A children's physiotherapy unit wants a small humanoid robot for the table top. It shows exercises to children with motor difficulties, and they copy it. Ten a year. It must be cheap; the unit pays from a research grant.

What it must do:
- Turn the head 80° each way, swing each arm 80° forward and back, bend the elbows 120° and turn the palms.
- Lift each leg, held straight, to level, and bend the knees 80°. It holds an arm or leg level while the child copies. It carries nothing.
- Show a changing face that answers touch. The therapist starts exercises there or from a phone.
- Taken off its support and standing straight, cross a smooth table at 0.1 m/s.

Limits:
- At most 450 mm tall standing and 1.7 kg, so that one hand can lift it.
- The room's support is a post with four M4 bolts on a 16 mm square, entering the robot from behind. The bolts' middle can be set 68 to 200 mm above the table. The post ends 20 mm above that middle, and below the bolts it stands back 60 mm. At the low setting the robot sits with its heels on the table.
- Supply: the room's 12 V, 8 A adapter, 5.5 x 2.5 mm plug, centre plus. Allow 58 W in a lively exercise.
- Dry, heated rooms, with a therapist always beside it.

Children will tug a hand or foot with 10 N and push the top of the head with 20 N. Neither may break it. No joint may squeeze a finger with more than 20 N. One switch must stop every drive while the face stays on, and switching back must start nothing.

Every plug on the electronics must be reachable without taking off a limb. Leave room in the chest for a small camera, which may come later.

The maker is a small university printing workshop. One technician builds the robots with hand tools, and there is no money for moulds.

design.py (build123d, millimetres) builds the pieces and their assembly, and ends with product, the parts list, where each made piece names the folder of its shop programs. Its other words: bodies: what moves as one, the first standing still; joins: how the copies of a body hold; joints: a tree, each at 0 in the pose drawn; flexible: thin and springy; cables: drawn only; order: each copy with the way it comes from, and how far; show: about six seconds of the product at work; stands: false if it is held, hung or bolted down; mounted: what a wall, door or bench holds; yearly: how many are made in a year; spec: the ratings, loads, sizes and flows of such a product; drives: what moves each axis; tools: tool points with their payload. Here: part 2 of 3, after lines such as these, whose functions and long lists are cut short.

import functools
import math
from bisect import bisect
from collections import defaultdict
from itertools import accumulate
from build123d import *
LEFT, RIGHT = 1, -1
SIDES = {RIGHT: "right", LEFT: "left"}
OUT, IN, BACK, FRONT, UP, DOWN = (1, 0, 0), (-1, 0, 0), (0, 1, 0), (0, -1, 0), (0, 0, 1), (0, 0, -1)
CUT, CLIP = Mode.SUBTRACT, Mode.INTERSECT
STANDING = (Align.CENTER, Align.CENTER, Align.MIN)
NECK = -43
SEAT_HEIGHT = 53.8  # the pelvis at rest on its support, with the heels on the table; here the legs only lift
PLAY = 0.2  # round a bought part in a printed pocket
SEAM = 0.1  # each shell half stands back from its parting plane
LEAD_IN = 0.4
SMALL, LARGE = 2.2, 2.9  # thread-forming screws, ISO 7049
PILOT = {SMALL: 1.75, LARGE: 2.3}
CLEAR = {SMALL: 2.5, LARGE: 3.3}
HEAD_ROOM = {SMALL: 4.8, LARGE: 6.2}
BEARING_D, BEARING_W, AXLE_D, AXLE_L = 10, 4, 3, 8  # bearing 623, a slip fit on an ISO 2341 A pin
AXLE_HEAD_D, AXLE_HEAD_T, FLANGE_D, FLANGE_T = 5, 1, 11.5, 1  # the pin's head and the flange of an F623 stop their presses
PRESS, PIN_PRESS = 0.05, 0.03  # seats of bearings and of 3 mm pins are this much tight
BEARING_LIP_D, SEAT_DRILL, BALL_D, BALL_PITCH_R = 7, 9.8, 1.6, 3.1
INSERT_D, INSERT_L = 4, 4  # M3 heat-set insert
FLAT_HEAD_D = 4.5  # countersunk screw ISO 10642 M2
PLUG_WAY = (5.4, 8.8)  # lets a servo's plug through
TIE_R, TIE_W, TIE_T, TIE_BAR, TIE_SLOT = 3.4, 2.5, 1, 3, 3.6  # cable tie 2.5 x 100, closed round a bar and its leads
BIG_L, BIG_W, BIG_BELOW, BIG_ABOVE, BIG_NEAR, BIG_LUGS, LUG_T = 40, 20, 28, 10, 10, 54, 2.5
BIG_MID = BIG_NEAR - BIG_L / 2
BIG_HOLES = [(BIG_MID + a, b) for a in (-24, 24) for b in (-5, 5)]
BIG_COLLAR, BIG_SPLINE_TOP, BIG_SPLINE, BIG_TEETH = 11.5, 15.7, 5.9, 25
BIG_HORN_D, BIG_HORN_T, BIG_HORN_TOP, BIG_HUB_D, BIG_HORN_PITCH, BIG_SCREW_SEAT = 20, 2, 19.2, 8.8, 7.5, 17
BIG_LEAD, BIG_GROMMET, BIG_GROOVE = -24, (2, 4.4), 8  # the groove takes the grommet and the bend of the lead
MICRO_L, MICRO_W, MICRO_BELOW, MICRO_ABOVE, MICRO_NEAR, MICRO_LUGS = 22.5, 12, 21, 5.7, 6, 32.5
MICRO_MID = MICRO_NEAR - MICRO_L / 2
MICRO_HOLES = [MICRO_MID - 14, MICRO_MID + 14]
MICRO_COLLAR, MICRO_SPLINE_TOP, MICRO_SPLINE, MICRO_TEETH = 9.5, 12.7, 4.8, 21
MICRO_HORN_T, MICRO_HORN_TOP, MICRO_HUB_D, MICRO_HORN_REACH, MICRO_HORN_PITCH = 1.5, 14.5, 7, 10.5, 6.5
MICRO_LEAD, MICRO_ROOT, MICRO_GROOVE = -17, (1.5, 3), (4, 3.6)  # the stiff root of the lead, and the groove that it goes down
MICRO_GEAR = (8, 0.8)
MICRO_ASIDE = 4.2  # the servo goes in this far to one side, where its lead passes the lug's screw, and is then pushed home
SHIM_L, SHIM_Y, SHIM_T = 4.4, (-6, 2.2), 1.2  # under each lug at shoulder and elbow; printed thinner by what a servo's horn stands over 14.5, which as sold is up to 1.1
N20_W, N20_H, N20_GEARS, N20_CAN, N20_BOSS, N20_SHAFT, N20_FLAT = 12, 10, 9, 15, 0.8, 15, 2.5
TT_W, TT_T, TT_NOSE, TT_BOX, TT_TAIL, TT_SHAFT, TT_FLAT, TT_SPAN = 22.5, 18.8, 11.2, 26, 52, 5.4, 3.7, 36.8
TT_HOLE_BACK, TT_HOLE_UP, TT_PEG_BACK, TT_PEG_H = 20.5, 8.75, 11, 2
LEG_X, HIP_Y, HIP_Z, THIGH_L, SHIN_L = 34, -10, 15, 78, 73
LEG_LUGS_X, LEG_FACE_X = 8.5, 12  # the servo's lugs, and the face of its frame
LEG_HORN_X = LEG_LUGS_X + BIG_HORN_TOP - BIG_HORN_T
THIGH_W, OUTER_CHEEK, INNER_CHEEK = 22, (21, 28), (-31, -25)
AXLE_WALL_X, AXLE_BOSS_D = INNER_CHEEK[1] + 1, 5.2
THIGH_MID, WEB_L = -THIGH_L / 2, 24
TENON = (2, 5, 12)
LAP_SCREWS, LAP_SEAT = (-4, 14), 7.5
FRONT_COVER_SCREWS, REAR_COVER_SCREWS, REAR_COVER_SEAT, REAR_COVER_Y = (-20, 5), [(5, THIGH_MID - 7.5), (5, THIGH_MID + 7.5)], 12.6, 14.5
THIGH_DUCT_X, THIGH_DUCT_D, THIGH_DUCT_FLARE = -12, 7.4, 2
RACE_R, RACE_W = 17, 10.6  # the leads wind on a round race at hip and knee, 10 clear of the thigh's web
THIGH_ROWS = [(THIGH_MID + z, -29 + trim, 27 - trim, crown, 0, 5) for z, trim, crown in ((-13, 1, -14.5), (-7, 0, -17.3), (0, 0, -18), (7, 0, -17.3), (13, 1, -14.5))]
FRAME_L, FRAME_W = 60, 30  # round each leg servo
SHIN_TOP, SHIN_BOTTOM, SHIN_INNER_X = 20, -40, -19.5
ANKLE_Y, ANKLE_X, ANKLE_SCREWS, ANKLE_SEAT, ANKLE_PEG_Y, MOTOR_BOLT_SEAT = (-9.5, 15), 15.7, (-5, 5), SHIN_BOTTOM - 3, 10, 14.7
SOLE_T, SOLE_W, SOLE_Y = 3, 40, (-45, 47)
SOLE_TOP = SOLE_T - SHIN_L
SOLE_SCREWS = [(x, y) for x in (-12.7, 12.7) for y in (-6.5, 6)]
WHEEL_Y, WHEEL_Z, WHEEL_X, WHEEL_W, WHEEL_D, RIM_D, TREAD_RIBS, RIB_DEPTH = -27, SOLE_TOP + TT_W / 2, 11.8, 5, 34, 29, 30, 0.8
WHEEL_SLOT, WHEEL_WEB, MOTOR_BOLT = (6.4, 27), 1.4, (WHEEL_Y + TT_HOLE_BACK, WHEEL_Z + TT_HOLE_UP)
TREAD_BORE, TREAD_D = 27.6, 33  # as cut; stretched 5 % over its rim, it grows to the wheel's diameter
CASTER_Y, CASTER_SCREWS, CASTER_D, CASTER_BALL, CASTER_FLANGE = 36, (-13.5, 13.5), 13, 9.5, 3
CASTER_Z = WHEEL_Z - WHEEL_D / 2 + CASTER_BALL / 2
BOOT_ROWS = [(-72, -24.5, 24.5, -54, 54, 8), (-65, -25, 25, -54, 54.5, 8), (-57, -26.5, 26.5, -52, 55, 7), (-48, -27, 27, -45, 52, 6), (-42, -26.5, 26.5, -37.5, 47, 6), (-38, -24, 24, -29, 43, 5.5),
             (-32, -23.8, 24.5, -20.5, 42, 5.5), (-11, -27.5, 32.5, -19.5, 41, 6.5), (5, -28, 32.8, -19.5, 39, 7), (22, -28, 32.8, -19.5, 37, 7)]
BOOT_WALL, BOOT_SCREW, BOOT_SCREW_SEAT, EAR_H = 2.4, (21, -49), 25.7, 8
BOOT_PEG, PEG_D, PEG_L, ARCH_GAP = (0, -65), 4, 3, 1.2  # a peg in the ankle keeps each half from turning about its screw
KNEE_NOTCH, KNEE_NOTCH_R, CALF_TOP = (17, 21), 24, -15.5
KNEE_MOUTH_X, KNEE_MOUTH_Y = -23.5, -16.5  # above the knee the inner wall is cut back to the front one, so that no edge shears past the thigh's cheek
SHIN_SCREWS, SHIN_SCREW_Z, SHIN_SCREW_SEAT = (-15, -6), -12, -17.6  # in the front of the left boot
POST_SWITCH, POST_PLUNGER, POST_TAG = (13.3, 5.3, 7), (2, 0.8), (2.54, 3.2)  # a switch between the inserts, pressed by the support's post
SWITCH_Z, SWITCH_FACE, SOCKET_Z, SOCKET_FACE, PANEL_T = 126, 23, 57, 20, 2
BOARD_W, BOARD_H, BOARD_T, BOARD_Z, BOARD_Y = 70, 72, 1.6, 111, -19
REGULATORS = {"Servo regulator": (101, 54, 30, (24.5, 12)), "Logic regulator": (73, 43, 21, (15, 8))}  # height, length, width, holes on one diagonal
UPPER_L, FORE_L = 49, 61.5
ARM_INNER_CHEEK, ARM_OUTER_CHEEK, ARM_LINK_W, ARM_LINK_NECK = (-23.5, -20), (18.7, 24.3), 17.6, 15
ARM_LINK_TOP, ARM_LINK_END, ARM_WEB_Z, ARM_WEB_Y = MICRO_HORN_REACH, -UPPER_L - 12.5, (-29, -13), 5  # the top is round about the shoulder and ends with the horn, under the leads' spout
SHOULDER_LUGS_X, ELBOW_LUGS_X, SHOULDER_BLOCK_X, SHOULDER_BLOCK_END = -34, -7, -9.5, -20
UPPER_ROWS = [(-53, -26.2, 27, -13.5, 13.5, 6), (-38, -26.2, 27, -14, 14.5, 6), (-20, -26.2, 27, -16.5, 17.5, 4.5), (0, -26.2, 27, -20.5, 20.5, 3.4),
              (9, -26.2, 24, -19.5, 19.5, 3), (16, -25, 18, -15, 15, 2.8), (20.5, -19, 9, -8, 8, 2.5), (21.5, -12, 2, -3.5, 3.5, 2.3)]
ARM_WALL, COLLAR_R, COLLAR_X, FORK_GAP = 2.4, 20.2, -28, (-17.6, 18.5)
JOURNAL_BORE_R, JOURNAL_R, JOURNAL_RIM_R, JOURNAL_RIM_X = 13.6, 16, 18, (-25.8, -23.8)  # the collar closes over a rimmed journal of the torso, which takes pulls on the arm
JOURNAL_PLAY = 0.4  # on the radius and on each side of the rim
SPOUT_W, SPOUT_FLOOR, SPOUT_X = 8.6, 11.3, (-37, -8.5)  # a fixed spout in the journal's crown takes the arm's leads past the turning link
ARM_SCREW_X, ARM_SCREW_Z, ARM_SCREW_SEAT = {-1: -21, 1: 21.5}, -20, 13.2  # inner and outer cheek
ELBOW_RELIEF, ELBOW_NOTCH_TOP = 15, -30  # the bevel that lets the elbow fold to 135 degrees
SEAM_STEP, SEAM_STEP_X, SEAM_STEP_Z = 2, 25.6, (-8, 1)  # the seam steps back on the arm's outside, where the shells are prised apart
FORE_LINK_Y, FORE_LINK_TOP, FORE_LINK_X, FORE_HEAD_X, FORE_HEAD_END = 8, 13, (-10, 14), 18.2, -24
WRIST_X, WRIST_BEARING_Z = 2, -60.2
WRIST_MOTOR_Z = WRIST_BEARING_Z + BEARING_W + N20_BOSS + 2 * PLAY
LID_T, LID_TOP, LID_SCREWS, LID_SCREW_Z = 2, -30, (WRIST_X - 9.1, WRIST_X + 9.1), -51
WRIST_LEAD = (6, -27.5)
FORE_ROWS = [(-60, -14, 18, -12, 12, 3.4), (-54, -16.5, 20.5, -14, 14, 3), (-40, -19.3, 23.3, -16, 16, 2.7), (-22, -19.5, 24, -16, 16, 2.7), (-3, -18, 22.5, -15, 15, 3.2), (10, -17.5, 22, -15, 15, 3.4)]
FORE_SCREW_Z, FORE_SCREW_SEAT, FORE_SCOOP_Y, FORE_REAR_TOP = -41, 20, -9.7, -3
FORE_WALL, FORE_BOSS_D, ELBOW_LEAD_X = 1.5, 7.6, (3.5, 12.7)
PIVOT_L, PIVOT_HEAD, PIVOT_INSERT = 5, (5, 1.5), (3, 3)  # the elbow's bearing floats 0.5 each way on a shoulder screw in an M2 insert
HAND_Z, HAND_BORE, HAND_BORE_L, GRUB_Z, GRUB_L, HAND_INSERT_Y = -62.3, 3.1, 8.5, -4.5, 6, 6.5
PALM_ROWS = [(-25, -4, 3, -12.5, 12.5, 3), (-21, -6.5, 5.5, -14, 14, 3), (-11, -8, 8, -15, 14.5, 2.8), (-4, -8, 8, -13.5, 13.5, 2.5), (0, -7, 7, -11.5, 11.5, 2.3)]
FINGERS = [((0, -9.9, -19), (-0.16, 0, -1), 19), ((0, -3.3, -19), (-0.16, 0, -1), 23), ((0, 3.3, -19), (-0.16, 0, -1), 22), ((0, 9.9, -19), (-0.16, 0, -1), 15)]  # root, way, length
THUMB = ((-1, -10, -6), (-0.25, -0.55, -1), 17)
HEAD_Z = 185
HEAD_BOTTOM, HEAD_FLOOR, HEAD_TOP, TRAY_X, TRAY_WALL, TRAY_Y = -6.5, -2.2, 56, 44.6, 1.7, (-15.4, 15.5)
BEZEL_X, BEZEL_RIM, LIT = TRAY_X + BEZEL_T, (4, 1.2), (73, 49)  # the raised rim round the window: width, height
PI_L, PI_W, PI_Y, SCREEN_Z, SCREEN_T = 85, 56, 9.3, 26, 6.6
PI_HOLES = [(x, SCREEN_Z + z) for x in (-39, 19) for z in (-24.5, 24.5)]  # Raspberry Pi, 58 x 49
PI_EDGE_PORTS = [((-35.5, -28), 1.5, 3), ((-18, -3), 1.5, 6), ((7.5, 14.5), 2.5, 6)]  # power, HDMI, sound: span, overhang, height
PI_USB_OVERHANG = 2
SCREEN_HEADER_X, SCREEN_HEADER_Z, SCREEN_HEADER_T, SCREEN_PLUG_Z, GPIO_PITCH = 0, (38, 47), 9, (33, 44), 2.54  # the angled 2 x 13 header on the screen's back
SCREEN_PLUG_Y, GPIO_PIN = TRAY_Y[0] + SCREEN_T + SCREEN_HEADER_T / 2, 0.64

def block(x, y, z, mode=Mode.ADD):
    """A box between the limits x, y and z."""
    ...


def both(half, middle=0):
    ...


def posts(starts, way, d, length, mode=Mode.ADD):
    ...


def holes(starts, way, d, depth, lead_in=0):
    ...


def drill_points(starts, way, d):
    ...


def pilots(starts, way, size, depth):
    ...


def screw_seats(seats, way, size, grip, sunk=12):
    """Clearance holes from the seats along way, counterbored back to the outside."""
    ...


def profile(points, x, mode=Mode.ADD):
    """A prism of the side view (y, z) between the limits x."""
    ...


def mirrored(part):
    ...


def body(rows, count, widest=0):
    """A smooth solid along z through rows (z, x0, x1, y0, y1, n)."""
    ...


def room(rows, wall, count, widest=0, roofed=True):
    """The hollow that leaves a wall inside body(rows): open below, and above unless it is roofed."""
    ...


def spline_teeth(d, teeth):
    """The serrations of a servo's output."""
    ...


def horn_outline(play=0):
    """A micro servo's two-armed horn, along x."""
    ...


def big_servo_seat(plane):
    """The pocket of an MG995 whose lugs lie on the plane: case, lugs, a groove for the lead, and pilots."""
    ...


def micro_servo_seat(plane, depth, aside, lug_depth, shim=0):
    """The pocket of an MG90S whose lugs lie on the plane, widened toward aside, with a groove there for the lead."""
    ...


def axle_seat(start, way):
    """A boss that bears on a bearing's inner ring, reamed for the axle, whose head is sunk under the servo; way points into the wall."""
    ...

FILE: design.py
# Arm

def make_upper_arm_link():
    """A fork, the same for both arms: the inner cheek takes both horns and is thickened round the shoulder's, the outer one takes the elbow's bearing."""
    shoulder_horn_x, elbow_horn_x = SHOULDER_LUGS_X + MICRO_HORN_TOP - MICRO_HORN_T, ELBOW_LUGS_X - MICRO_HORN_TOP
    with BuildPart() as link:
        for x0, x1 in (ARM_INNER_CHEEK, ARM_OUTER_CHEEK):
            with BuildSketch(Plane.YZ.offset(x0)) as cheek:
                with Locations((0, ARM_LINK_END)):
                    Rectangle(ARM_LINK_W, ARM_WEB_Z[1] - ARM_LINK_END, align=(Align.CENTER, Align.MIN))
                fillet(cheek.vertices().group_by(Axis.Y)[0], ARM_LINK_W / 2 - 0.5)
            extrude(amount=x1 - x0)
        with BuildSketch(Plane.YZ.offset(ARM_INNER_CHEEK[0])) as top:
            Circle(ARM_LINK_TOP)
            Rectangle(ARM_LINK_NECK, 3 * ARM_LINK_TOP, mode=CLIP)
            Rectangle(ARM_LINK_NECK, -ARM_WEB_Z[1], align=(Align.CENTER, Align.MAX))
        extrude(amount=SHOULDER_BLOCK_X - ARM_INNER_CHEEK[0])
        block((ARM_INNER_CHEEK[1], SHOULDER_BLOCK_X), both(ARM_LINK_NECK / 2), (SHOULDER_BLOCK_END, ARM_WEB_Z[1]))
        block((ARM_INNER_CHEEK[1], ARM_OUTER_CHEEK[0]), both(ARM_WEB_Y), ARM_WEB_Z)
        block((ARM_INNER_CHEEK[1], FORK_GAP[0]), both(ARM_LINK_W / 2), both(4, ARM_SCREW_Z))
        extrude(Plane((shoulder_horn_x, 0, 0), x_dir=UP, z_dir=OUT) * horn_outline(PLAY), amount=2, mode=CUT)
        block((shoulder_horn_x + MICRO_HORN_T, SHOULDER_BLOCK_X), both(MICRO_HUB_D / 2 + 0.3), both(MICRO_HORN_REACH + 0.3), CUT)  # for the horn and a nut driver
        holes([(ARM_INNER_CHEEK[0], 0, 0)], OUT, MICRO_HUB_D + 2 * PLAY, 3, LEAD_IN)
        holes([(ARM_INNER_CHEEK[0], 0, z) for z in both(MICRO_HORN_PITCH)], OUT, 2.4, 3, (FLAT_HEAD_D - 2.4) / 2)  # countersunk, clear of the servo's lid
        extrude(Plane((elbow_horn_x, 0, -UPPER_L), x_dir=UP, z_dir=OUT) * horn_outline(PLAY), amount=2, mode=CUT)
        block((elbow_horn_x, ARM_INNER_CHEEK[1]), both(MICRO_HUB_D / 2 + PLAY), (ARM_LINK_END, -UPPER_L), CUT)  # the horn slides in from the end
        holes([(ARM_INNER_CHEEK[0], 0, -UPPER_L)], OUT, 2.4, 3)
        holes([(ARM_INNER_CHEEK[0], 0, -UPPER_L)], OUT, 4.6, 0.8)
        flange_x = ARM_OUTER_CHEEK[0] + BEARING_W - FLANGE_T
        holes([(ARM_OUTER_CHEEK[1], 0, -UPPER_L)], IN, FLANGE_D + 2 * PLAY, ARM_OUTER_CHEEK[1] - flange_x, LEAD_IN)
        holes([(flange_x, 0, -UPPER_L)], IN, BEARING_D - PRESS, BEARING_W - FLANGE_T, 0.3)
        for way in (-1, 1):
            pilots([(x, way * ARM_LINK_W / 2, ARM_SCREW_Z) for x in ARM_SCREW_X.values()], (0, -way, 0), SMALL, 6.5)
    return link.part


@functools.cache
def upper_arm_shell(way, side):
    """The front (way = -1) or the rear half (1), before it is mirrored for the right side."""
    fold = lambda wall: [(-30, wall + ELBOW_RELIEF + 30 - UPPER_L), (-30, -70), (0, -70), (0, wall + ELBOW_RELIEF - UPPER_L)]
    with BuildPart() as hollow:
        add(room(UPPER_ROWS, ARM_WALL, 20))
        posts([(COLLAR_X - 1, 0, 0)], OUT, 2 * (JOURNAL_R + JOURNAL_PLAY), SPOUT_X[1] - COLLAR_X + 2)
        posts([(JOURNAL_RIM_X[0] - JOURNAL_PLAY, 0, 0)], OUT, 2 * (JOURNAL_RIM_R + JOURNAL_PLAY), JOURNAL_RIM_X[1] - JOURNAL_RIM_X[0] + 2 * JOURNAL_PLAY)
        for x in ARM_SCREW_X.values():  # pads that bear on the cheeks
            block(both(3.9, x), (way * ARM_LINK_W / 2, way * 25), both(4, ARM_SCREW_Z), CUT)
        if way < 0:
            profile(fold(ARM_WALL * math.sqrt(2)), (FORK_GAP[0] - 1.2, FORK_GAP[1] + 1.2), CUT)
    with BuildPart() as shell:
        add(body(UPPER_ROWS, 20))
        posts([(COLLAR_X, 0, 0)], OUT, 2 * COLLAR_R, 14)
        chamfer(shell.faces().filter_by(Plane.YZ).sort_by(Axis.X)[0].edges(), 1)
        add(hollow.part, mode=CUT)
        block(both(40), (way * SEAM, -way * 40), (-70, 40), CUT)
        block((ARM_INNER_CHEEK[0] - PLAY, ARM_OUTER_CHEEK[1] + PLAY), both(ARM_WEB_Y + PLAY), (-70, ARM_WEB_Z[1] + PLAY), CUT)
        block((ARM_INNER_CHEEK[0] - PLAY, FORK_GAP[0] + PLAY), both(ARM_LINK_W / 2), (-70, ARM_WEB_Z[1] + PLAY), CUT)
        block((ARM_INNER_CHEEK[0] - PLAY, SHOULDER_BLOCK_X + PLAY), both(ARM_LINK_NECK / 2 + PLAY), (SHOULDER_BLOCK_END - PLAY, 0), CUT)
        block((ARM_OUTER_CHEEK[0] - PLAY, ARM_OUTER_CHEEK[1] + PLAY), both(ARM_LINK_W / 2), (-70, ARM_WEB_Z[1] + PLAY), CUT)
        block((ARM_INNER_CHEEK[0] - 1.1, 0), both(2.4), (-70, 3 - UPPER_L), CUT)  # the elbow horn's screw
        holes([(ARM_OUTER_CHEEK[1], 0, -UPPER_L)], OUT, PIVOT_HEAD[0] + 1, 1)  # the head of the elbow's pivot
        if way < 0:
            profile(fold(0), FORK_GAP, CUT)
            profile([(-30, -22), (-30, -70), (-2, -70), (-2, -53)], both(40), CUT)
            block((FORK_GAP[0] - 2, ARM_OUTER_CHEEK[0]), (-30, 0), (-70, ELBOW_NOTCH_TOP), CUT)
        else:
            block((ARM_INNER_CHEEK[1], ARM_OUTER_CHEEK[0]), (0, 30), (-70, 15 - UPPER_L), CUT)  # the forearm's top swings out here
            block((SEAM_STEP_X, 40), (0, SEAM_STEP), SEAM_STEP_Z, CUT)
        screw_seats([(ARM_SCREW_X[-way * side], way * ARM_SCREW_SEAT, ARM_SCREW_Z)], (0, -way, 0), SMALL, ARM_SCREW_SEAT)
    return shell.part


def make_left_upper_arm_front():
    return upper_arm_shell(-1, LEFT)


def make_left_upper_arm_rear():
    return upper_arm_shell(1, LEFT)


def make_right_upper_arm_front():
    return mirrored(upper_arm_shell(-1, RIGHT))


def make_right_upper_arm_rear():
    return mirrored(upper_arm_shell(1, RIGHT))


@functools.cache
def make_left_forearm_link():
    servo = Plane((ELBOW_LUGS_X, 0, 0), x_dir=UP, z_dir=IN)
    lid_y, can_end = LID_T - FORE_LINK_Y, WRIST_MOTOR_Z + N20_GEARS + N20_CAN
    with BuildPart() as link:
        block(FORE_LINK_X, both(FORE_LINK_Y), (-FORE_L, FORE_LINK_TOP))
        block((FORE_LINK_X[1], FORE_HEAD_X), both(FORE_LINK_Y), (FORE_HEAD_END, FORE_LINK_TOP))
        fillet(link.edges().filter_by(Axis.X).group_by(Axis.Z)[-1], 2.5)
        micro_servo_seat(servo, MICRO_BELOW + 0.7, FRONT, ELBOW_LUGS_X - FORE_LINK_X[0], SHIM_T)
        block(ELBOW_LEAD_X, both(PLUG_WAY[1] / 2), (0, FORE_LINK_TOP), CUT)
        holes([(FORE_HEAD_X, 0, 0)], IN, PIVOT_INSERT[0], PIVOT_INSERT[1] + 1)  # the insert is melted in flush, and the pivot's shoulder seats on it
        block(FORE_LINK_X, (-FORE_LINK_Y, lid_y), (-FORE_L, LID_TOP), CUT)
        block(both(N20_W / 2 + PLAY, WRIST_X), (-FORE_LINK_Y, N20_H / 2), (WRIST_MOTOR_Z, can_end + PLAY), CUT)
        block(both(4.8, WRIST_X), both(FORE_LINK_Y), (can_end, can_end + 6), CUT)  # for the motor's terminals, and to pass its plug
        for d, low, high in ((BEARING_D + 0.1, WRIST_BEARING_Z, WRIST_BEARING_Z + BEARING_W + PLAY), (BEARING_LIP_D, -FORE_L, WRIST_MOTOR_Z)):  # cradle for the wrist's bearing
            holes([(WRIST_X, 0, low)], UP, d, high - low)
            block(both(d / 2, WRIST_X), (lid_y, 0), (low, high), CUT)
        pilots([(x, lid_y, LID_SCREW_Z) for x in LID_SCREWS], BACK, SMALL, 5.2)
        for x, way in zip(FORE_LINK_X, (OUT, IN)):
            pilots([(x, 0, FORE_SCREW_Z)], way, SMALL, 6)
    return link.part


def make_right_forearm_link():
    return mirrored(make_left_forearm_link())


def make_motor_lid():
    """Drawn about the wrist's axis; it presses the motor and the bearing into their cradle."""
    lid_y, half = LID_T - FORE_LINK_Y, FORE_LINK_X[1] - WRIST_X
    with BuildPart() as lid:
        block(both(half), (-FORE_LINK_Y, lid_y), (-FORE_L, LID_TOP - PLAY))
        block(both(3), (lid_y, -N20_H / 2), (WRIST_MOTOR_Z + 0.5, LID_TOP - 3))
        block(both(BEARING_D / 2 - PLAY), (lid_y, -2), (WRIST_BEARING_Z + PLAY, WRIST_BEARING_Z + BEARING_W))
        holes([(0, 0, WRIST_BEARING_Z)], UP, BEARING_D, BEARING_W)
        holes([(x - WRIST_X, -FORE_LINK_Y, LID_SCREW_Z) for x in LID_SCREWS], BACK, CLEAR[SMALL], LID_T)
    return lid.part


@functools.cache
def forearm_shell(way):
    """The outer (way = 1) or the inner half (-1)."""
    gap = FORE_LINK_Y + PLAY

    def reliefs(wall):
        profile([(FORE_SCOOP_Y + wall, 20), (FORE_SCOOP_Y + wall, -34 - wall / 4), (wall - 20, -53 - wall / 4), (-20, 20)], both(30), CUT)  # scooped to pass under the upper arm
        profile([(-30, 20), (-30, -53.5 - wall * math.sqrt(2)), (20, -3.5 - wall * math.sqrt(2)), (20, 20)], (FORK_GAP[way > 0] - way * (0.4 + wall), way * 30), CUT)

    with BuildPart() as hollow:  # the ends are left as ribs that sit on the link
        add(room(FORE_ROWS, FORE_WALL, 14, roofed=False))
        block(both(30), both(30), (FORE_ROWS[0][0] + FORE_WALL, FORE_REAR_TOP - FORE_WALL), CLIP)
        reliefs(FORE_WALL)
        posts([(WRIST_X, 0, FORE_SCREW_Z)], (way, 0, 0), FORE_BOSS_D, 30, CUT)
    with BuildPart() as shell:
        add(body(FORE_ROWS, 14))
        add(hollow.part, mode=CUT)
        block((WRIST_X + way * SEAM, -way * 40), both(30), (-70, 20), CUT)
        reliefs(0)
        profile([(-gap, -10), (gap, -10), (gap, FORE_REAR_TOP), (20, FORE_REAR_TOP), (20, 20), (-gap, 20)], both(30), CUT)  # only a tongue covers the elbow's servo
        block(FORE_LINK_X, both(gap), (-70, 0), CUT)
        block((-13.2, FORE_HEAD_X + PLAY), both(gap), (FORE_HEAD_END - PLAY, 0), CUT)
        block(FORE_LINK_X, (-gap - 2, 0), both(2.5, LID_SCREW_Z), CUT)  # the lid's screws
        block((WRIST_X, WRIST_LEAD[0] + 2), (0, gap + 4), (WRIST_LEAD[1] - 2, 0), CUT)  # the wrist motor's lead
        screw_seats([(WRIST_X + way * FORE_SCREW_SEAT, 0, FORE_SCREW_Z)], (-way, 0, 0), SMALL, FORE_SCREW_SEAT)
    return shell.part


def make_left_forearm_outer():
    return forearm_shell(1)


def make_left_forearm_inner():
    return forearm_shell(-1)


def make_right_forearm_outer():
    return mirrored(forearm_shell(1))


def make_right_forearm_inner():
    return mirrored(forearm_shell(-1))


def finger(root, way, length, thick, tip):
    with BuildSketch(Plane.XZ) as half:
        with BuildLine():
            Polyline((0, length), (0, 0), (thick / 2, 0), (tip / 2, length - tip / 2))
            RadiusArc((tip / 2, length - tip / 2), (0, length), -tip / 2)
        make_face()
    add(Plane(root, z_dir=way) * Solid.revolve(half.sketch.face(), 360, Axis.Z))


@functools.cache
def make_left_hand():
    with BuildPart() as hand:
        add(body(PALM_ROWS, 9))
        for root, way, length in FINGERS:
            finger(root, way, length, 6.4, 5)
        finger(*THUMB, 8, 5.6)
        holes([(0, 0, 0)], DOWN, HAND_BORE, HAND_BORE_L, LEAD_IN)  # slides on the N20's D shaft
        drill_points([(0, 0, -HAND_BORE_L)], DOWN, HAND_BORE)
        holes([(0, 0, GRUB_Z)], BACK, CLEAR[LARGE], HAND_INSERT_Y)  # a set screw in an insert bears on the shaft's flat
        holes([(0, HAND_INSERT_Y, GRUB_Z)], FRONT, INSERT_D, INSERT_L)
        holes([(0, HAND_INSERT_Y, GRUB_Z)], BACK, INSERT_D + 0.6, 10)
    return hand.part


def make_right_hand():
    return mirrored(make_left_hand())


# Leg

def thigh_half(cheek, web_x, way):
    """A cheek with its half of the web, which lies in front (way = -1) or behind (1) and ends in a tenon. Alike at hip and knee, it serves both legs."""
    with BuildSketch(Plane.YZ.offset(cheek[0])) as outline:
        with Locations((0, THIGH_MID)):
            SlotCenterToCenter(THIGH_L, THIGH_W, rotation=90)
    extrude(outline.sketch, amount=cheek[1] - cheek[0])
    block(web_x, (0, way * THIGH_W / 2), both(WEB_L / 2, THIGH_MID))
    deep, thick, long = TENON
    block((web_x[1], web_x[1] + way * deep), (0, way * thick), both(long / 2, THIGH_MID))
    block((web_x[0], web_x[0] - way * (deep + PLAY)), (0, -way * (thick + PLAY)), both(long / 2 + PLAY, THIGH_MID), CUT)
    for z, inward in zip(both(WEB_L / 2, THIGH_MID), (UP, DOWN)):
        holes([(THIGH_DUCT_X, 0, z)], inward, THIGH_DUCT_D, WEB_L, THIGH_DUCT_FLARE)


def make_thigh_outer():
    with BuildPart() as half:
        thigh_half(OUTER_CHEEK, (OUTER_CHEEK[0], INNER_CHEEK[1]), -1)
        for z in (0, -THIGH_L):
            block((LEG_HORN_X, OUTER_CHEEK[1]), both(THIGH_W), both(THIGH_W / 2, z), CUT)  # stepped down for the horn
            holes([(LEG_HORN_X, 0, z)], IN, BIG_HUB_D + 2 * PLAY, 6, LEAD_IN)
            pilots([(LEG_HORN_X, 0, at) for at in both(BIG_HORN_PITCH, z)], IN, SMALL, 6)
        pilots([(x, 0, THIGH_MID) for x in LAP_SCREWS], FRONT, LARGE, 9.4)
        holes([(x, 0, THIGH_MID) for x in FRONT_COVER_SCREWS], FRONT, CLEAR[SMALL], THIGH_W / 2)
    return half.part


def make_thigh_inner():
    with BuildPart() as half:
        thigh_half(INNER_CHEEK, (INNER_CHEEK[1], OUTER_CHEEK[0]), 1)
        mouths = [(INNER_CHEEK[1], 0, z) for z in (0, -THIGH_L)]
        holes(mouths, IN, BEARING_D - PRESS, BEARING_W, LEAD_IN)
        holes(mouths, IN, SEAT_DRILL, BEARING_W + 0.5)
        drill_points([(x - BEARING_W - 0.5, y, z) for x, y, z in mouths], IN, SEAT_DRILL)  # a conical lip keeps each bearing in
        holes(mouths, IN, BEARING_LIP_D, INNER_CHEEK[1] - INNER_CHEEK[0])
        screw_seats([(x, LAP_SEAT, THIGH_MID) for x in LAP_SCREWS], FRONT, LARGE, LAP_SEAT)
        holes([(x, 0, THIGH_MID) for x in FRONT_COVER_SCREWS], BACK, HEAD_ROOM[SMALL], THIGH_W / 2)
        pilots([(x, THIGH_W / 2, z) for x, z in REAR_COVER_SCREWS], FRONT, SMALL, 6)
    return half.part


def make_thigh_front():
    with BuildPart() as cover:
        add(body(THIGH_ROWS, 7, 1 - THIGH_W / 2))
        block(both(40), (-THIGH_W / 2, 20), (-70, 0), CUT)
        pilots([(x, -THIGH_W / 2, THIGH_MID) for x in FRONT_COVER_SCREWS], FRONT, SMALL, 5.6)
    return cover.part


def make_thigh_rear():
    with BuildPart() as cover:
        block((INNER_CHEEK[0] + 1, OUTER_CHEEK[1] - 1), (THIGH_W / 2, REAR_COVER_Y), both(WEB_L / 2, THIGH_MID))
        fillet(cover.edges().filter_by(Axis.Y), 5)
        fillet(cover.faces().sort_by(Axis.Y)[-1].edges(), 2)
        screw_seats([(x, REAR_COVER_SEAT, z) for x, z in REAR_COVER_SCREWS], FRONT, SMALL, 2)
    return cover.part


def make_shin_frame():
    """Alike in front and behind, it serves both legs."""
    with BuildPart() as frame:
        block((SHIN_INNER_X, LEG_FACE_X), both(FRAME_W / 2), (SHIN_BOTTOM, SHIN_TOP))
        fillet(frame.edges().filter_by(Axis.X), 2)
        chamfer(frame.faces().sort_by(Axis.X)[0].edges(), 1.2)
        block((AXLE_WALL_X, SHIN_INNER_X + 2), both(BIG_W / 2 + 2), (-9, SHIN_TOP))  # a bridge over the servo's base carries the axle
        big_servo_seat(Plane((LEG_LUGS_X, 0, 0), x_dir=UP, z_dir=OUT))
        race_x = both(RACE_W / 2, THIGH_DUCT_X)
        block((race_x[0], race_x[0] + PLUG_WAY[0]), both(FRAME_W), (BIG_NEAR - 1, SHIN_TOP), CUT)  # the lead leaves toward the calf
        with BuildSketch(Plane.YZ.offset(race_x[0])):  # the race for the leg's leads
            Rectangle(2 * FRAME_W, 2 * SHIN_TOP, align=(Align.CENTER, Align.MIN))
            Circle(RACE_R, mode=CUT)
        extrude(amount=RACE_W, mode=CUT)
        axle_seat((INNER_CHEEK[1], 0, 0), OUT)
        pilots([(x, 0, SHIN_BOTTOM) for x in ANKLE_SCREWS], UP, LARGE, 7.5)
        holes([(0, y, SHIN_BOTTOM) for y in both(ANKLE_PEG_Y)], UP, 4 + 2 * PLAY, 2, LEAD_IN)
        for way in (-1, 1):
            pilots([(x, way * FRAME_W / 2, SHIN_SCREW_Z) for x in SHIN_SCREWS], (0, -way, 0), SMALL, 5)
    return frame.part

def make_ankle():
    """A post that straddles the wheel motor, with an ear for each half of the boot."""
    inner = TT_T / 2 + PLAY
    with BuildPart() as ankle:
        block(both(ANKLE_X), ANKLE_Y, (SOLE_TOP, SHIN_BOTTOM))
        block(both(ANKLE_X), (ANKLE_Y[1], BOOT_SCREW[0] + 4), both(EAR_H / 2, BOOT_SCREW[1]))
        block(both(inner), (-20, 40), (SOLE_TOP, SOLE_TOP + TT_W + PLAY), CUT)
        block(both(inner), (ANKLE_Y[1], 40), (SOLE_TOP, SHIN_BOTTOM), CUT)
        posts([(0, ANKLE_PEG_Y, SHIN_BOTTOM)], UP, 4, 1.8)
        chamfer(ankle.edges().group_by(Axis.Z)[-1], LEAD_IN)
        screw_seats([(x, 0, ANKLE_SEAT) for x in ANKLE_SCREWS], UP, LARGE, SHIN_BOTTOM - ANKLE_SEAT, 5)
        holes([(-ANKLE_X, *MOTOR_BOLT)], OUT, CLEAR[LARGE], 2 * ANKLE_X)
        pilots([(x, y, SOLE_TOP) for x, y in SOLE_SCREWS], UP, SMALL, 7.5)
        for side in SIDES:
            block((side * MOTOR_BOLT_SEAT, side * ANKLE_X), both(4.2, MOTOR_BOLT[0]), both(4.2, MOTOR_BOLT[1]), CUT)
            pilots([(side * ANKLE_X, *BOOT_SCREW)], (-side, 0, 0), LARGE, ANKLE_X - inner)
            holes([(side * ANKLE_X, *BOOT_PEG)], (-side, 0, 0), PEG_D + PLAY, PEG_L + 0.5, LEAD_IN)
    return ankle.part


SOLE_HOLES = [*[(x, y, CLEAR[SMALL]) for x, y in SOLE_SCREWS], *[(x, CASTER_Y, 2.9) for x in CASTER_SCREWS], (0, CASTER_Y, CASTER_D + 0.4)]
SOLE_SLOTS, SOLE_CORNER, SLOT_CORNER = [(x, WHEEL_Y) for x in both(WHEEL_X + WHEEL_W / 2)], 2, 1.5


def make_sole_plate():
    with BuildPart() as plate:
        with BuildSketch():
            with Locations((0, sum(SOLE_Y) / 2)):
                RectangleRounded(SOLE_W, SOLE_Y[1] - SOLE_Y[0], SOLE_CORNER)
            with Locations(*SOLE_SLOTS):
                RectangleRounded(*WHEEL_SLOT, SLOT_CORNER, mode=CUT)
            for x, y, d in SOLE_HOLES:
                with Locations((x, y)):
                    Circle(d / 2, mode=CUT)
        extrude(amount=SOLE_T)
    return plate.part


def make_wheel():
    with BuildPart() as wheel:
        with BuildSketch():
            Circle(RIM_D / 2)
            with PolarLocations(9, 6):
                Trapezoid(6.5, 5, 70, rotation=90, mode=CUT)
        extrude(amount=WHEEL_W)
        posts([(0, 0, 0)], UP, 10, TT_SPAN / 2 - WHEEL_X + WHEEL_WEB)
        with BuildSketch():  # the two flats of the TT motor's shaft drive it; the screw in the shaft's end only keeps it on
            Circle((TT_SHAFT + PLAY) / 2)
            Rectangle(2 * TT_SHAFT, TT_FLAT + PLAY / 2, mode=CLIP)
        extrude(amount=TT_SPAN / 2 - WHEEL_X, mode=CUT)
        holes([(0, 0, 0)], UP, TT_SHAFT + PLAY, LEAD_IN + 0.2, LEAD_IN)
        holes([(0, 0, 0)], UP, CLEAR[SMALL], TT_SPAN)
    return wheel.part


def tread_outline():
    """The root and the crest of each rib."""
    return [tuple(Vector(r, 0).rotate(Axis.Z, 360 * (k + f) / TREAD_RIBS) for r, f in ((TREAD_D / 2 - RIB_DEPTH, 0), (TREAD_D / 2, 0.5))) for k in range(TREAD_RIBS)]


def make_tread():
    ribs = tread_outline()
    with BuildPart() as tread:
        with BuildSketch():
            with BuildLine():
                for (root, crest), (after, _) in zip(ribs, ribs[1:] + ribs[:1]):
                    ThreePointArc(root, crest, after)
            make_face()
            Circle(TREAD_BORE / 2, mode=CUT)
        extrude(amount=WHEEL_W)
    return tread.part


@functools.cache
def boot_half(way, front_screws=False):
    """The outer (way = 1) or the inner half (-1) of the shell round shin and foot."""
    (screw_y, screw_z), swing = BOOT_SCREW, THIGH_W / 2 + 1.5
    with BuildPart() as hollow:
        add(room(BOOT_ROWS, BOOT_WALL, 30, roofed=False))
        block((way * (ANKLE_X - 2), way * 40), (ANKLE_Y[1] + 1, screw_y + 5), both(EAR_H / 2 + 2, screw_z), CUT)  # a boss that forks over the ankle's ear
        posts([(way * (WHEEL_X - ARCH_GAP), WHEEL_Y, WHEEL_Z)], (way, 0, 0), WHEEL_D + 2 * ARCH_GAP, WHEEL_W + 2 * ARCH_GAP)  # wheel arch
        posts([(way * ANKLE_X, *BOOT_PEG)], (way, 0, 0), 2 * PEG_D, 15, CUT)
        posts([(way * (ANKLE_X - PEG_L + LEAD_IN), *BOOT_PEG)], (way, 0, 0), PEG_D, PEG_L, CUT)
        with Locations(Plane((way * (ANKLE_X - PEG_L), *BOOT_PEG), z_dir=(way, 0, 0))):
            Cone(PEG_D / 2 - LEAD_IN, PEG_D / 2, LEAD_IN, align=STANDING, mode=CUT)
        if front_screws:
            posts([(x, -FRAME_W / 2, SHIN_SCREW_Z) for x in SHIN_SCREWS], FRONT, 7, 8, CUT)
    with BuildPart() as half:
        add(body(BOOT_ROWS, 30))
        add(hollow.part, mode=CUT)
        block((way * SEAM, -way * 40), both(70), (-80, 30), CUT)
        block(both(ANKLE_X), (ANKLE_Y[1], screw_y + 6), both(EAR_H / 2 + PLAY, screw_z), CUT)
        holes([(-40, *KNEE_NOTCH)], OUT, 2 * KNEE_NOTCH_R, 80)
        block(both(40), (29, 60), (CALF_TOP, 30), CUT)  # the thigh folds in behind the knee
        if way < 0:
            holes([(0, 0, 0)], IN, 2 * swing, 40)
            block((-40, 0), (KNEE_MOUTH_Y, 60), (0, 30), CUT)
            block((-40, KNEE_MOUTH_X), both(30), (0, 30), CUT)
            block((-40, 0), (0, 60), (CALF_TOP, 30), CUT)
        screw_seats([(way * BOOT_SCREW_SEAT, screw_y, screw_z)], (-way, 0, 0), LARGE, BOOT_SCREW_SEAT - ANKLE_X)
        if front_screws:
            screw_seats([(x, SHIN_SCREW_SEAT, SHIN_SCREW_Z) for x in SHIN_SCREWS], BACK, SMALL, 3)
    return half.part


def make_left_boot_outer():
    return boot_half(1)


def make_left_boot_inner():
    return boot_half(-1, front_screws=True)


def make_right_boot_outer():
    return mirrored(boot_half(1))


def make_right_boot_inner():
    return mirrored(boot_half(-1))


# Bought parts

def make_big_servo_case():
    with BuildPart() as case:
        block(both(BIG_L / 2, BIG_MID), both(BIG_W / 2), (-BIG_BELOW, BIG_ABOVE))
        fillet(case.edges().filter_by(Axis.Z), 1)
        with BuildSketch(Plane.XZ):  # the lid falls away over the motor
            Polygon((-19, BIG_ABOVE), (-31, BIG_ABOVE), (-31, BIG_ABOVE - 3), align=None)
        extrude(amount=BIG_W, both=True, mode=CUT)
        with BuildSketch():
            with Locations((BIG_MID, 0)):
                RectangleRounded(BIG_LUGS, BIG_W - 1, 1.5)
            with Locations(*BIG_HOLES):
                Circle(2, mode=CUT)
        extrude(amount=LUG_T)
        posts([(0, 0, BIG_ABOVE)], UP, 13, BIG_COLLAR - BIG_ABOVE)
        holes([(0, 0, BIG_COLLAR)], DOWN, BIG_SPLINE + 0.1, 3)
        block((BIG_NEAR, BIG_NEAR + BIG_GROMMET[0]), both(BIG_GROMMET[1] / 2), both(1.5, BIG_LEAD))  # grommet of the lead
    return case.part


def servo_output(d, teeth, collar, top, screw):
    with BuildPart() as output:
        posts([(0, 0, collar - 3)], UP, d, 3.4)
        extrude(Plane.XY.offset(top) * spline_teeth(d, teeth), amount=collar + 0.4 - top)
        holes([(0, 0, top)], DOWN, screw, top - collar + 2)
    return output.part


def make_big_servo_output():
    return servo_output(BIG_SPLINE, BIG_TEETH, BIG_COLLAR, BIG_SPLINE_TOP, 3)


def make_big_horn():
    with BuildPart() as horn:
        posts([(0, 0, BIG_HORN_TOP)], DOWN, BIG_HORN_D, BIG_HORN_T)
        posts([(0, 0, BIG_HORN_TOP)], DOWN, BIG_HUB_D, 7)
        extrude(Plane.XY.offset(BIG_SPLINE_TOP) * spline_teeth(BIG_SPLINE, BIG_TEETH), amount=-4, mode=CUT)
        screw_seats([(0, 0, BIG_SCREW_SEAT)], DOWN, LARGE, 2)
        holes([(x, y, BIG_HORN_TOP) for s in both(BIG_HORN_PITCH) for x, y in ((s, 0), (0, s))], DOWN, 2.3, BIG_HORN_T)
    return horn.part


def make_micro_servo_case():
    with BuildPart() as case:
        block(both(MICRO_L / 2, MICRO_MID), both(MICRO_W / 2), (-MICRO_BELOW, MICRO_ABOVE))
        fillet(case.edges().filter_by(Axis.Z), 0.6)
        with BuildSketch():
            with Locations((MICRO_MID, 0)):
                RectangleRounded(MICRO_LUGS, MICRO_W - 1, 1)
            with Locations(*[(x, 0) for x in MICRO_HOLES]):
                Circle(1.2, mode=CUT)
        extrude(amount=LUG_T)
        posts([(0, 0, MICRO_ABOVE)], UP, 11.4, MICRO_COLLAR - MICRO_ABOVE)
        posts([(-6.5, 0, MICRO_ABOVE)], UP, 5.6, 2.8)
        holes([(0, 0, MICRO_COLLAR)], DOWN, MICRO_SPLINE + 0.1, 3)
        holes([(0, 0, MICRO_COLLAR - 3)], UP, MICRO_GEAR[0] + 0.2, MICRO_GEAR[1] + 0.05)
        block((MICRO_NEAR, MICRO_NEAR + MICRO_ROOT[0]), both(MICRO_ROOT[1] / 2), both(0.6, MICRO_LEAD))  # root of the lead
    return case.part


def make_micro_servo_output():
    with BuildPart() as output:
        add(servo_output(MICRO_SPLINE, MICRO_TEETH, MICRO_COLLAR, MICRO_SPLINE_TOP, 2))
        posts([(0, 0, MICRO_COLLAR - 3)], UP, *MICRO_GEAR)
    return output.part


def make_micro_horn():
    with BuildPart() as horn:
        extrude(Plane.XY.offset(MICRO_HORN_TOP) * horn_outline(), amount=-MICRO_HORN_T)
        posts([(0, 0, MICRO_HORN_TOP - MICRO_HORN_T)], DOWN, MICRO_HUB_D - 0.1, 3)
        extrude(Plane.XY.offset(MICRO_SPLINE_TOP) * spline_teeth(MICRO_SPLINE, MICRO_TEETH), amount=-4, mode=CUT)
        holes([(x, 0, MICRO_HORN_TOP) for x in (0, *both(MICRO_HORN_PITCH))], DOWN, 2.3, 2)
    return horn.part


def make_wrist_motor():
    with BuildPart() as motor:
        block(both(N20_W / 2), both(N20_H / 2), (-N20_GEARS, 0))
        with BuildSketch(Plane.XY.offset(-N20_GEARS)):
            Circle(N20_W / 2)
            Rectangle(N20_W + 1, N20_H, mode=CLIP)
        extrude(amount=-N20_CAN)
        posts([(0, 0, 0)], UP, 4, N20_BOSS)
        holes([(0, 0, N20_BOSS)], DOWN, AXLE_D + 0.06, N20_BOSS + 4)
        for x in both(3.8):  # terminals
            block(both(0.2, x), both(0.9), (-N20_GEARS - N20_CAN - 2, -N20_GEARS - N20_CAN))
    return motor.part


def make_wrist_shaft():
    with BuildPart() as shaft:
        posts([(0, 0, -4)], UP, AXLE_D, N20_SHAFT + 4)
        block(both(AXLE_D), (N20_FLAT - AXLE_D / 2, AXLE_D), (N20_BOSS + BEARING_W + 1, N20_SHAFT), CUT)
    return shaft.part


def make_wheel_motor():
    """About its shaft, which lies along x; the motor can points to +y."""
    with BuildPart() as motor:
        block(both(TT_T / 2), (-TT_NOSE, TT_BOX), both(TT_W / 2))
        fillet(motor.edges().filter_by(Axis.X).group_by(Axis.Y)[0], 5)
        block(both(1.3), (-TT_NOSE - 5.5, -TT_NOSE), both(2.5))
        posts([(-TT_T / 2, TT_PEG_BACK, 0)], IN, 4, TT_PEG_H)
        with BuildSketch(Plane.XZ.offset(-TT_BOX)):
            Circle(10.2)
            Rectangle(16, 22, mode=CLIP)
        extrude(amount=TT_BOX - TT_TAIL)
        for z in both(6):  # terminals
            block(both(1), (TT_TAIL, TT_TAIL + 1.3), both(0.2, z))
        holes([(-TT_T, 0, 0)], OUT, TT_SHAFT + 0.1, 2 * TT_T)
        holes([(-TT_T, TT_HOLE_BACK, z) for z in both(TT_HOLE_UP)], OUT, 3.1, 2 * TT_T)
    return motor.part


def make_wheel_shaft():
    with BuildPart() as shaft:
        posts([(-TT_SPAN / 2, 0, 0)], OUT, TT_SHAFT, TT_SPAN)
        for side in SIDES:
            for up in (-1, 1):
                block((side * (TT_SPAN / 2 - 8), side * TT_SPAN), both(TT_SHAFT), (up * TT_FLAT / 2, up * TT_SHAFT), CUT)
            holes([(side * TT_SPAN / 2, 0, 0)], (-side, 0, 0), PILOT[SMALL], 7)
    return shaft.part


def make_caster():
    """About its ball; the flange lies on the sole plate."""
    flange = SOLE_TOP - CASTER_Z
    with BuildPart() as caster:
        with BuildSketch(Plane.XY.offset(flange)):
            SlotCenterToCenter(CASTER_SCREWS[1] - CASTER_SCREWS[0], 7)
        extrude(amount=CASTER_FLANGE)
        posts([(0, 0, -2.4)], UP, CASTER_D, 8.5)
        Sphere(CASTER_BALL / 2 + 0.04, mode=CUT)
        holes([(x, 0, flange) for x in CASTER_SCREWS], UP, 2.5, CASTER_FLANGE)
    return caster.part


def make_caster_ball():
    with BuildPart() as ball:
        Sphere(CASTER_BALL / 2)
    return ball.part


def make_computer():
    """A Raspberry Pi 3 with its parts toward the screen."""
    top, end, edge = PI_Y - BOARD_T, PI_L / 2 + PI_USB_OVERHANG, SCREEN_Z - PI_W / 2
    with BuildPart() as pi:
        with BuildSketch(Plane.XZ.offset(-PI_Y)):
            with Locations((0, SCREEN_Z)):
                RectangleRounded(PI_L, PI_W, 3)
            with Locations(*PI_HOLES):
                Circle(2.75 / 2, mode=CUT)
        extrude(amount=BOARD_T)
        for x, z, high in (((23, end), (0.5, 16), 13.5), ((27, end), (20, 34), 15.5), ((27, end), (38, 52), 15.5),  # Ethernet, USB
                           ((-22, -8), (22, 36), 1.2), ((-35.4, 15.4), (48, 53), 2.5),  # processor, GPIO header
                           *[(x, (edge - overhang, edge + 1.8 * high), high) for x, overhang, high in PI_EDGE_PORTS]):
            block(x, (top - high, top), z)
        block((-22, -8), (top - 2.7, top - 1.2), (22, 36))  # heat sink
        with Locations((-15, top - 2.7, 29)), GridLocations(3.25, 0, 5, 1):
            Box(1, 4.5, 14, align=(Align.CENTER, Align.MAX, Align.CENTER))
    return pi.part


def screen_plug_housing(play, mode):
    block(both(19 + play, SCREEN_HEADER_X), both(3 + play, SCREEN_PLUG_Y), SCREEN_PLUG_Z, mode)
    block(both(1.9 + play, SCREEN_HEADER_X), (SCREEN_PLUG_Y, SCREEN_PLUG_Y + 3.7 + play), SCREEN_PLUG_Z, mode)  # key


def screen_pins(side, mode):
    with Locations((SCREEN_HEADER_X, SCREEN_PLUG_Y, SCREEN_PLUG_Z[1])), GridLocations(GPIO_PITCH, GPIO_PITCH, 13, 2):
        Box(side, side, SCREEN_PLUG_Z[1] - SCREEN_HEADER_Z[0], align=(Align.CENTER, Align.CENTER, Align.MAX), mode=mode)


def make_screen():
    back = TRAY_Y[0] + SCREEN_T
    with BuildPart() as screen:
        block(both(PI_L / 2), (back - BOARD_T, back), both(PI_W / 2, SCREEN_Z))
        block(both(41.5), (TRAY_Y[0], back - BOARD_T), both(27.5, SCREEN_Z))
        block(both(LIT[0] / 2), (TRAY_Y[0], TRAY_Y[0] + 0.3), both(LIT[1] / 2, SCREEN_Z), CUT)
        block((-35.4, -2.4), (back, PI_Y - BOARD_T - 2.5), (48, 53))  # its socket on the GPIO header
        block(both(20.3, SCREEN_HEADER_X), (back, back + SCREEN_HEADER_T), SCREEN_HEADER_Z)  # the shrouded header that repeats those 26 pins
        screen_plug_housing(PLAY, CUT)
        screen_pins(GPIO_PIN, Mode.ADD)
    return screen.part


def make_screen_plug():
    """Its four cores meet pins 4, 6, 8 and 10: 5 V, ground and the serial pair."""
    with BuildPart() as housing:
        screen_plug_housing(0, Mode.ADD)
        screen_pins(GPIO_PIN - PRESS, CUT)
    return housing.part


def regulator(name, tall, fins=0):
    _, length, width, (x, y) = REGULATORS[name]
    with BuildPart() as module:
        block(both(length / 2), both(width / 2), (0, BOARD_T))
        holes([(s * x, -s * y, 0) for s in (-1, 1)], UP, 3, BOARD_T)
        posts([(s * (length / 2 - 5), s * 1.5, BOARD_T) for s in (-1, 1)], UP, 8, 10)  # capacitors
        block((0, 11), (-3, 8), (BOARD_T, tall))  # coil
        block((-11, -1), (-9, 1), (BOARD_T, 6))  # converter
        block((-11, -1.5), (4, 8.5), (BOARD_T, 12))  # the trimmer that sets the rail, reached with the back off
        if fins:  # a heat sink on the converter, fins upright
            block((-17, -1), (-13, 2), (6, 7.5))
            with Locations((-9, -5.5, 7.5)), GridLocations(15 / (fins - 1), 0, fins, 1):
                Box(1, 15, 8, align=STANDING)
    return module.part


def make_servo_regulator():
    return regulator("Servo regulator", 14, fins=6)


def make_logic_regulator():
    return regulator("Logic regulator", 9)


def make_radio():
    """An HC-05 module that lies over the control board on its header."""
    with BuildPart() as radio:
        block(both(7.6), both(1.3), (0, 8.5))
        block(both(8), (-35, 2), (8.5, 10.1))
        block(both(6.5), (-34, -7), (10.1, 12))
    return radio.part


def plug(length, width, high):
    """A header with its plug in it; a rib on one side keys them."""
    with BuildPart() as pair:
        block(both(length / 2), both(width / 2), (0, high))
        block(both(0.8), (-width / 2 - 0.6, -width / 2), (high / 3, high))
    return pair.part


def make_power_socket():
    with BuildPart() as socket:
        posts([(0, 0, 0)], UP, 13.8, 2)
        posts([(0, 0, 0)], DOWN, 12, 14)
        holes([(0, 0, 2)], DOWN, 6.3, 10)
        posts([(0, 0, -8)], UP, 2.45, 8)
        for y in (0, -4):  # solder tags
            block(both(1.1), both(0.2, y), (-18.5, -14))
    return socket.part


def make_switch_housing():
    with BuildPart() as housing:
        block(both(10.5), both(7.5), (0, 2))
        block(both(9.45), both(6.35), (-12.5, 0))
        for side in SIDES:  # barbs that snap behind the panel
            with BuildSketch(Plane.XZ):
                Polygon(*[(side * x, z) for x, z in ((9.4, -PANEL_T), (10.2, -PANEL_T), (9.4, -8))][::-side], align=None)
            extrude(amount=2.8, both=True)
        block(both(8.45), both(5.65), (-4.6, 2), CUT)
        holes([(0, -6.1, 1)], BACK, 1.3, 12.2)
        for x in (0, 7):  # tabs
            block(both(0.4, x), both(2.4), (-20, -12.5))
    return housing.part


def make_switch_rocker():
    """Drawn switched on."""
    with BuildPart() as rocker:
        with BuildSketch(Plane.XZ):
            with Locations(Location((0, 1), -10)):
                Circle(8.3)
                Polygon((0, 1.3), (-8.3, 2.8), (-8.3, -2), (8.3, -2), (8.3, 2.8), align=None, mode=CLIP)
        extrude(amount=5.5, both=True)
        posts([(0, -6.05, 1)], BACK, 1.2, 12.1)
    return rocker.part


def make_post_switch():
    """About the end of its plunger, drawn pressed."""
    length, width, deep = POST_SWITCH
    top = -POST_PLUNGER[1]
    with BuildPart() as switch:
        block(both(length / 2), both(width / 2), (top - deep, top))
        posts([(0, 0, 0)], DOWN, *POST_PLUNGER)
        for x in both(POST_TAG[0]):  # solder tags
            block(both(0.3, x), both(0.8), (top - deep - POST_TAG[1], top - deep))
    return switch.part


def pan_screw(d, length, head, high, point=0):
    with BuildPart() as screw:
        posts([(0, 0, 0)], UP, head, high)
        fillet(screw.edges().sort_by(Axis.Z)[-1], high * 0.55)
        for angle in (0, 90):  # cross recess
            with Locations((0, 0, high)):
                Box(head * 0.55, d * 0.2, high, rotation=(0, 0, angle), mode=CUT)
        tip = point or 0.12 * d
        posts([(0, 0, 0)], DOWN, d, length - tip)
        with Locations((0, 0, -length)):
            Cone(0.1 * d if point else 0.38 * d, d / 2, tip, align=STANDING)
    return screw.part


def tapping_screw(d, length):
    return pan_screw(d, length, 1.9 * d, 0.83 * d, point=0.8 * d)


def ring(outside, bore, width):
    with BuildPart() as part:
        posts([(0, 0, 0)], UP, outside, width)
        holes([(0, 0, 0)], UP, bore, width)
    return part.part


def make_axle():
    with BuildPart() as axle:
        posts([(0, 0, 0)], UP, AXLE_D, AXLE_L)
        chamfer(axle.edges().sort_by(Axis.Z)[-1], 0.3)
        posts([(0, 0, 0)], DOWN, AXLE_HEAD_D, AXLE_HEAD_T)
    return axle.part


def make_outer_ring(flanged=False):
    with BuildPart() as outer:
        add(ring(BEARING_D, 5.8, BEARING_W))
        if flanged:
            add(Pos(0, 0, BEARING_W - FLANGE_T) * ring(FLANGE_D, BEARING_D, FLANGE_T))
        with Locations((0, 0, BEARING_W / 2)):
            Torus(BALL_PITCH_R, BALL_D / 2)
    return outer.part


def make_inner_ring():
    with BuildPart() as inner:
        add(ring(5.2, AXLE_D, BEARING_W))
        with Locations((0, 0, BEARING_W / 2)):
            Torus(BALL_PITCH_R, BALL_D / 2 + 0.03, mode=CUT)
    return inner.part


def heat_set_insert(d, outside, length):
    with BuildPart() as insert:
        posts([(0, 0, 0)], DOWN, outside, length)
        holes([(0, 0, 0)], DOWN, d, length)
    return insert.part


def hexagon_nut(d, flats, high, collar=0):
    with BuildPart() as nut:
        with BuildSketch():
            RegularPolygon(flats / 2, 6, major_radius=False)
        extrude(amount=high)
        if collar:  # holds the nylon ring
            posts([(0, 0, high)], UP, flats - 0.3, collar)
        holes([(0, 0, 0)], UP, d, high + collar)
    return nut.part


def hexagon_socket(top, flats, depth):
    with BuildSketch(Plane.XY.offset(top)) as key:
        RegularPolygon(flats / 2, 6, major_radius=False)
    extrude(key.sketch, amount=-depth, mode=CUT)


def make_countersunk_screw():
    with BuildPart() as screw:
        posts([(0, 0, 0)], DOWN, 2, 6)
        chamfer(screw.edges().sort_by(Axis.Z)[0], 0.2)
        with Locations(Plane((0, 0, 0), z_dir=DOWN)):
            Cone(FLAT_HEAD_D / 2, 1, FLAT_HEAD_D / 2 - 1, align=STANDING)
        hexagon_socket(0, 1.3, 0.8)
    return screw.part


def make_elbow_pivot():
    """About the end of its shoulder, which is 0.03 under the bearing's bore."""
    with BuildPart() as screw:
        posts([(0, 0, 0)], DOWN, 2, PIVOT_INSERT[1])
        chamfer(screw.edges().sort_by(Axis.Z)[0], 0.2)
        posts([(0, 0, 0)], UP, AXLE_D - 0.03, PIVOT_L)
        posts([(0, 0, PIVOT_L)], UP, *PIVOT_HEAD)
        hexagon_socket(PIVOT_L + PIVOT_HEAD[1], 1.5, 1.2)
    return screw.part


def make_set_screw():
    with BuildPart() as screw:
        posts([(0, 0, 0)], DOWN, 3, GRUB_L)
        chamfer(screw.edges().sort_by(Axis.Z)[0], 0.35)
        hexagon_socket(0, 1.5, 2)
    return screw.part


def make_cable_tie():
    """Closed round the z axis, with its head toward +x."""
    with BuildPart() as tie:
        add(Pos(0, 0, -TIE_W / 2) * ring(2 * (TIE_R + TIE_T), 2 * TIE_R, TIE_W))
        block((TIE_R, TIE_R + 3.6), both(2.5), both(2.35))
    return tie.part


# Where each copy sits, how it is joined, and in what order it goes on
# Each servo is driven to its drawn angle before its horn goes on. The horns' centre screws, the elbows' pivots and the set screws take thread locker.

PLACES, BODIES, JOINTS, JOINS, DRIVES, CABLES = defaultdict(list), {"trunk": []}, [], [], [], []
BIG_DRIVE, MICRO_DRIVE = dict(rated=0.35, peak=1.0, speed=430), dict(rated=0.075, peak=0.22, speed=600)  # a third of the stall torque in steady use
WRIST_DRIVE, WHEEL_DRIVE = dict(rated=0.04, peak=0.15, speed=360), dict(rated=0.04, peak=0.17, speed=480)


def rounded(vector):
    return [round(v, 4) for v in vector]


class Link:
    """A body in its pose. Points and ways are given for the left side, and mirrored on the right."""

    def __init__(self, name, place, side=LEFT):
        self.name, self.place, self.side = name, place, side
        BODIES.setdefault(name, [])

    def flip(self, v):
        x, y, z = v
        return Vector(self.side * x, y, z)

    def at(self, point):
        return rounded((self.place * Pos(self.flip(point))).position)

    def way(self, way):
        return rounded(Vector(self.at(way)) - self.place.position)

    def child(self, name, point, turn):
        return Link(name, self.place * Pos(self.flip(point)) * turn, self.side)

    def add(self, piece, point=(0, 0, 0), way=UP, along=None):
        """A copy whose origin lies at the point, with its z along way and its x along along."""
        PLACES[piece].append(self.place * Plane(self.flip(point), x_dir=along and self.flip(along), z_dir=self.flip(way)).location)
        BODIES[self.name].append(f"{piece}-{len(PLACES[piece])}")
        return BODIES[self.name][-1]

    def add_handed(self, piece):
        return self.add(f"{SIDES[self.side].capitalize()} {piece}")

    def add_shared(self, piece):
        """A thigh piece: on the right leg it lies end for end."""
        return self.add(piece) if self.side == LEFT else self.add(piece, (0, 0, -THIGH_L), DOWN, OUT)

    def put(self, copies, way, travel=60):
        return {"put": [copies] if isinstance(copies, str) else copies, "from": self.way(way), "travel": travel}

    def lead(self, copies, *moves):
        return {"put": [copies] if isinstance(copies, str) else copies, "path": [self.way(move) for move in moves]}

    def screws(self, kind, seats, way, travel=40):
        """Screws whose heads face way."""
        return self.put([self.add(kind, seat, way) for seat in seats], way, travel)

    def tie(self, point, way, holder):
        """A cable tie whose head faces way."""
        JOINS.append([self.add("Cable tie", point, UP, way), holder, "tie"])
        return {"put": JOINS[-1][:1], "in_place": "tied"}

    def hinge(self, name, on, axis, point=(0, 0, 0), limits=None, drawn=0):
        JOINTS.append({"name": name, "type": "hinge", "on": on.name, "moves": self.name, "at": self.at(point), "axis": rounded((self.place * Pos(axis)).position - self.place.position)})
        if limits:
            JOINTS[-1]["range"] = [limit - drawn for limit in limits]


def group(name, *steps):
    return {"group": name, "steps": list(steps)}


def big_servo(joint, holder, point, along, driven, horn_point):
    """The steps that fit an MG995 into its frame, and those that later fit its horn."""
    x, y, z = point
    case, output, horn = holder.add("Leg servo", point, OUT, along), *(driven.add(part, horn_point, OUT, UP) for part in ("Leg servo output", "Leg servo horn"))
    DRIVES.append({"joint": joint, "by": [case, output], **BIG_DRIVE})
    lugs = [tuple(Vector(x + LUG_T, y, z) + Vector(along) * a + Vector(along).cross(Vector(OUT)) * b) for a, b in BIG_HOLES]
    x, y, z = horn_point
    return ([holder.put([case, output], OUT), holder.screws("Screw 2.9x9.5", lugs, OUT)],
            [driven.put(horn, OUT, 20), driven.screws("Screw 2.2x6.5", [(x + BIG_HORN_TOP, y, at) for at in both(BIG_HORN_PITCH, z)], OUT), driven.screws("Screw M3x6", [(x + BIG_SCREW_SEAT, y, z)], OUT)])


def micro_servo(joint, holder, point, way, along, aside, driven, horn_point, horn_along, shimmed=True):
    """The steps that fit an MG90S on its shims, and its horn."""
    case, output, horn = holder.add("Micro servo", point, way, along), *(driven.add(part, horn_point, way, horn_along) for part in ("Micro servo output", "Micro servo horn"))
    DRIVES.append({"joint": joint, "by": [case, output], **MICRO_DRIVE})
    lugs = [tuple(Vector(point) + Vector(way) * LUG_T + Vector(along) * a) for a in MICRO_HOLES]
    lengthwise = Vector(aside).cross(Vector(way)) * holder.side
    shims = [holder.put([holder.add("Servo shim", Vector(lug) - Vector(way) * (LUG_T + SHIM_T), way, tuple(lengthwise)) for lug in lugs], way)] if shimmed else []
    return [*shims, holder.lead([case, output], Vector(aside) * MICRO_ASIDE, Vector(way) * 40), holder.screws("Screw 2.2x9.5", lugs, way)], horn


def bearing(outer_on, outer_point, inner_on, inner_point, way, kind="Bearing"):
    return [outer_on.add(f"{kind} outer ring", outer_point, way), inner_on.add(f"{kind} inner ring", inner_point, way)]


TRUNK = Link("trunk", Pos(0, 0, SEAT_HEIGHT))
HEAD = TRUNK.child("head", (0, 0, HEAD_Z), Rot(0, 0, NECK))
FLANKS = {side: Link("trunk", TRUNK.place, side) for side in SIDES}
LIMBS = {}
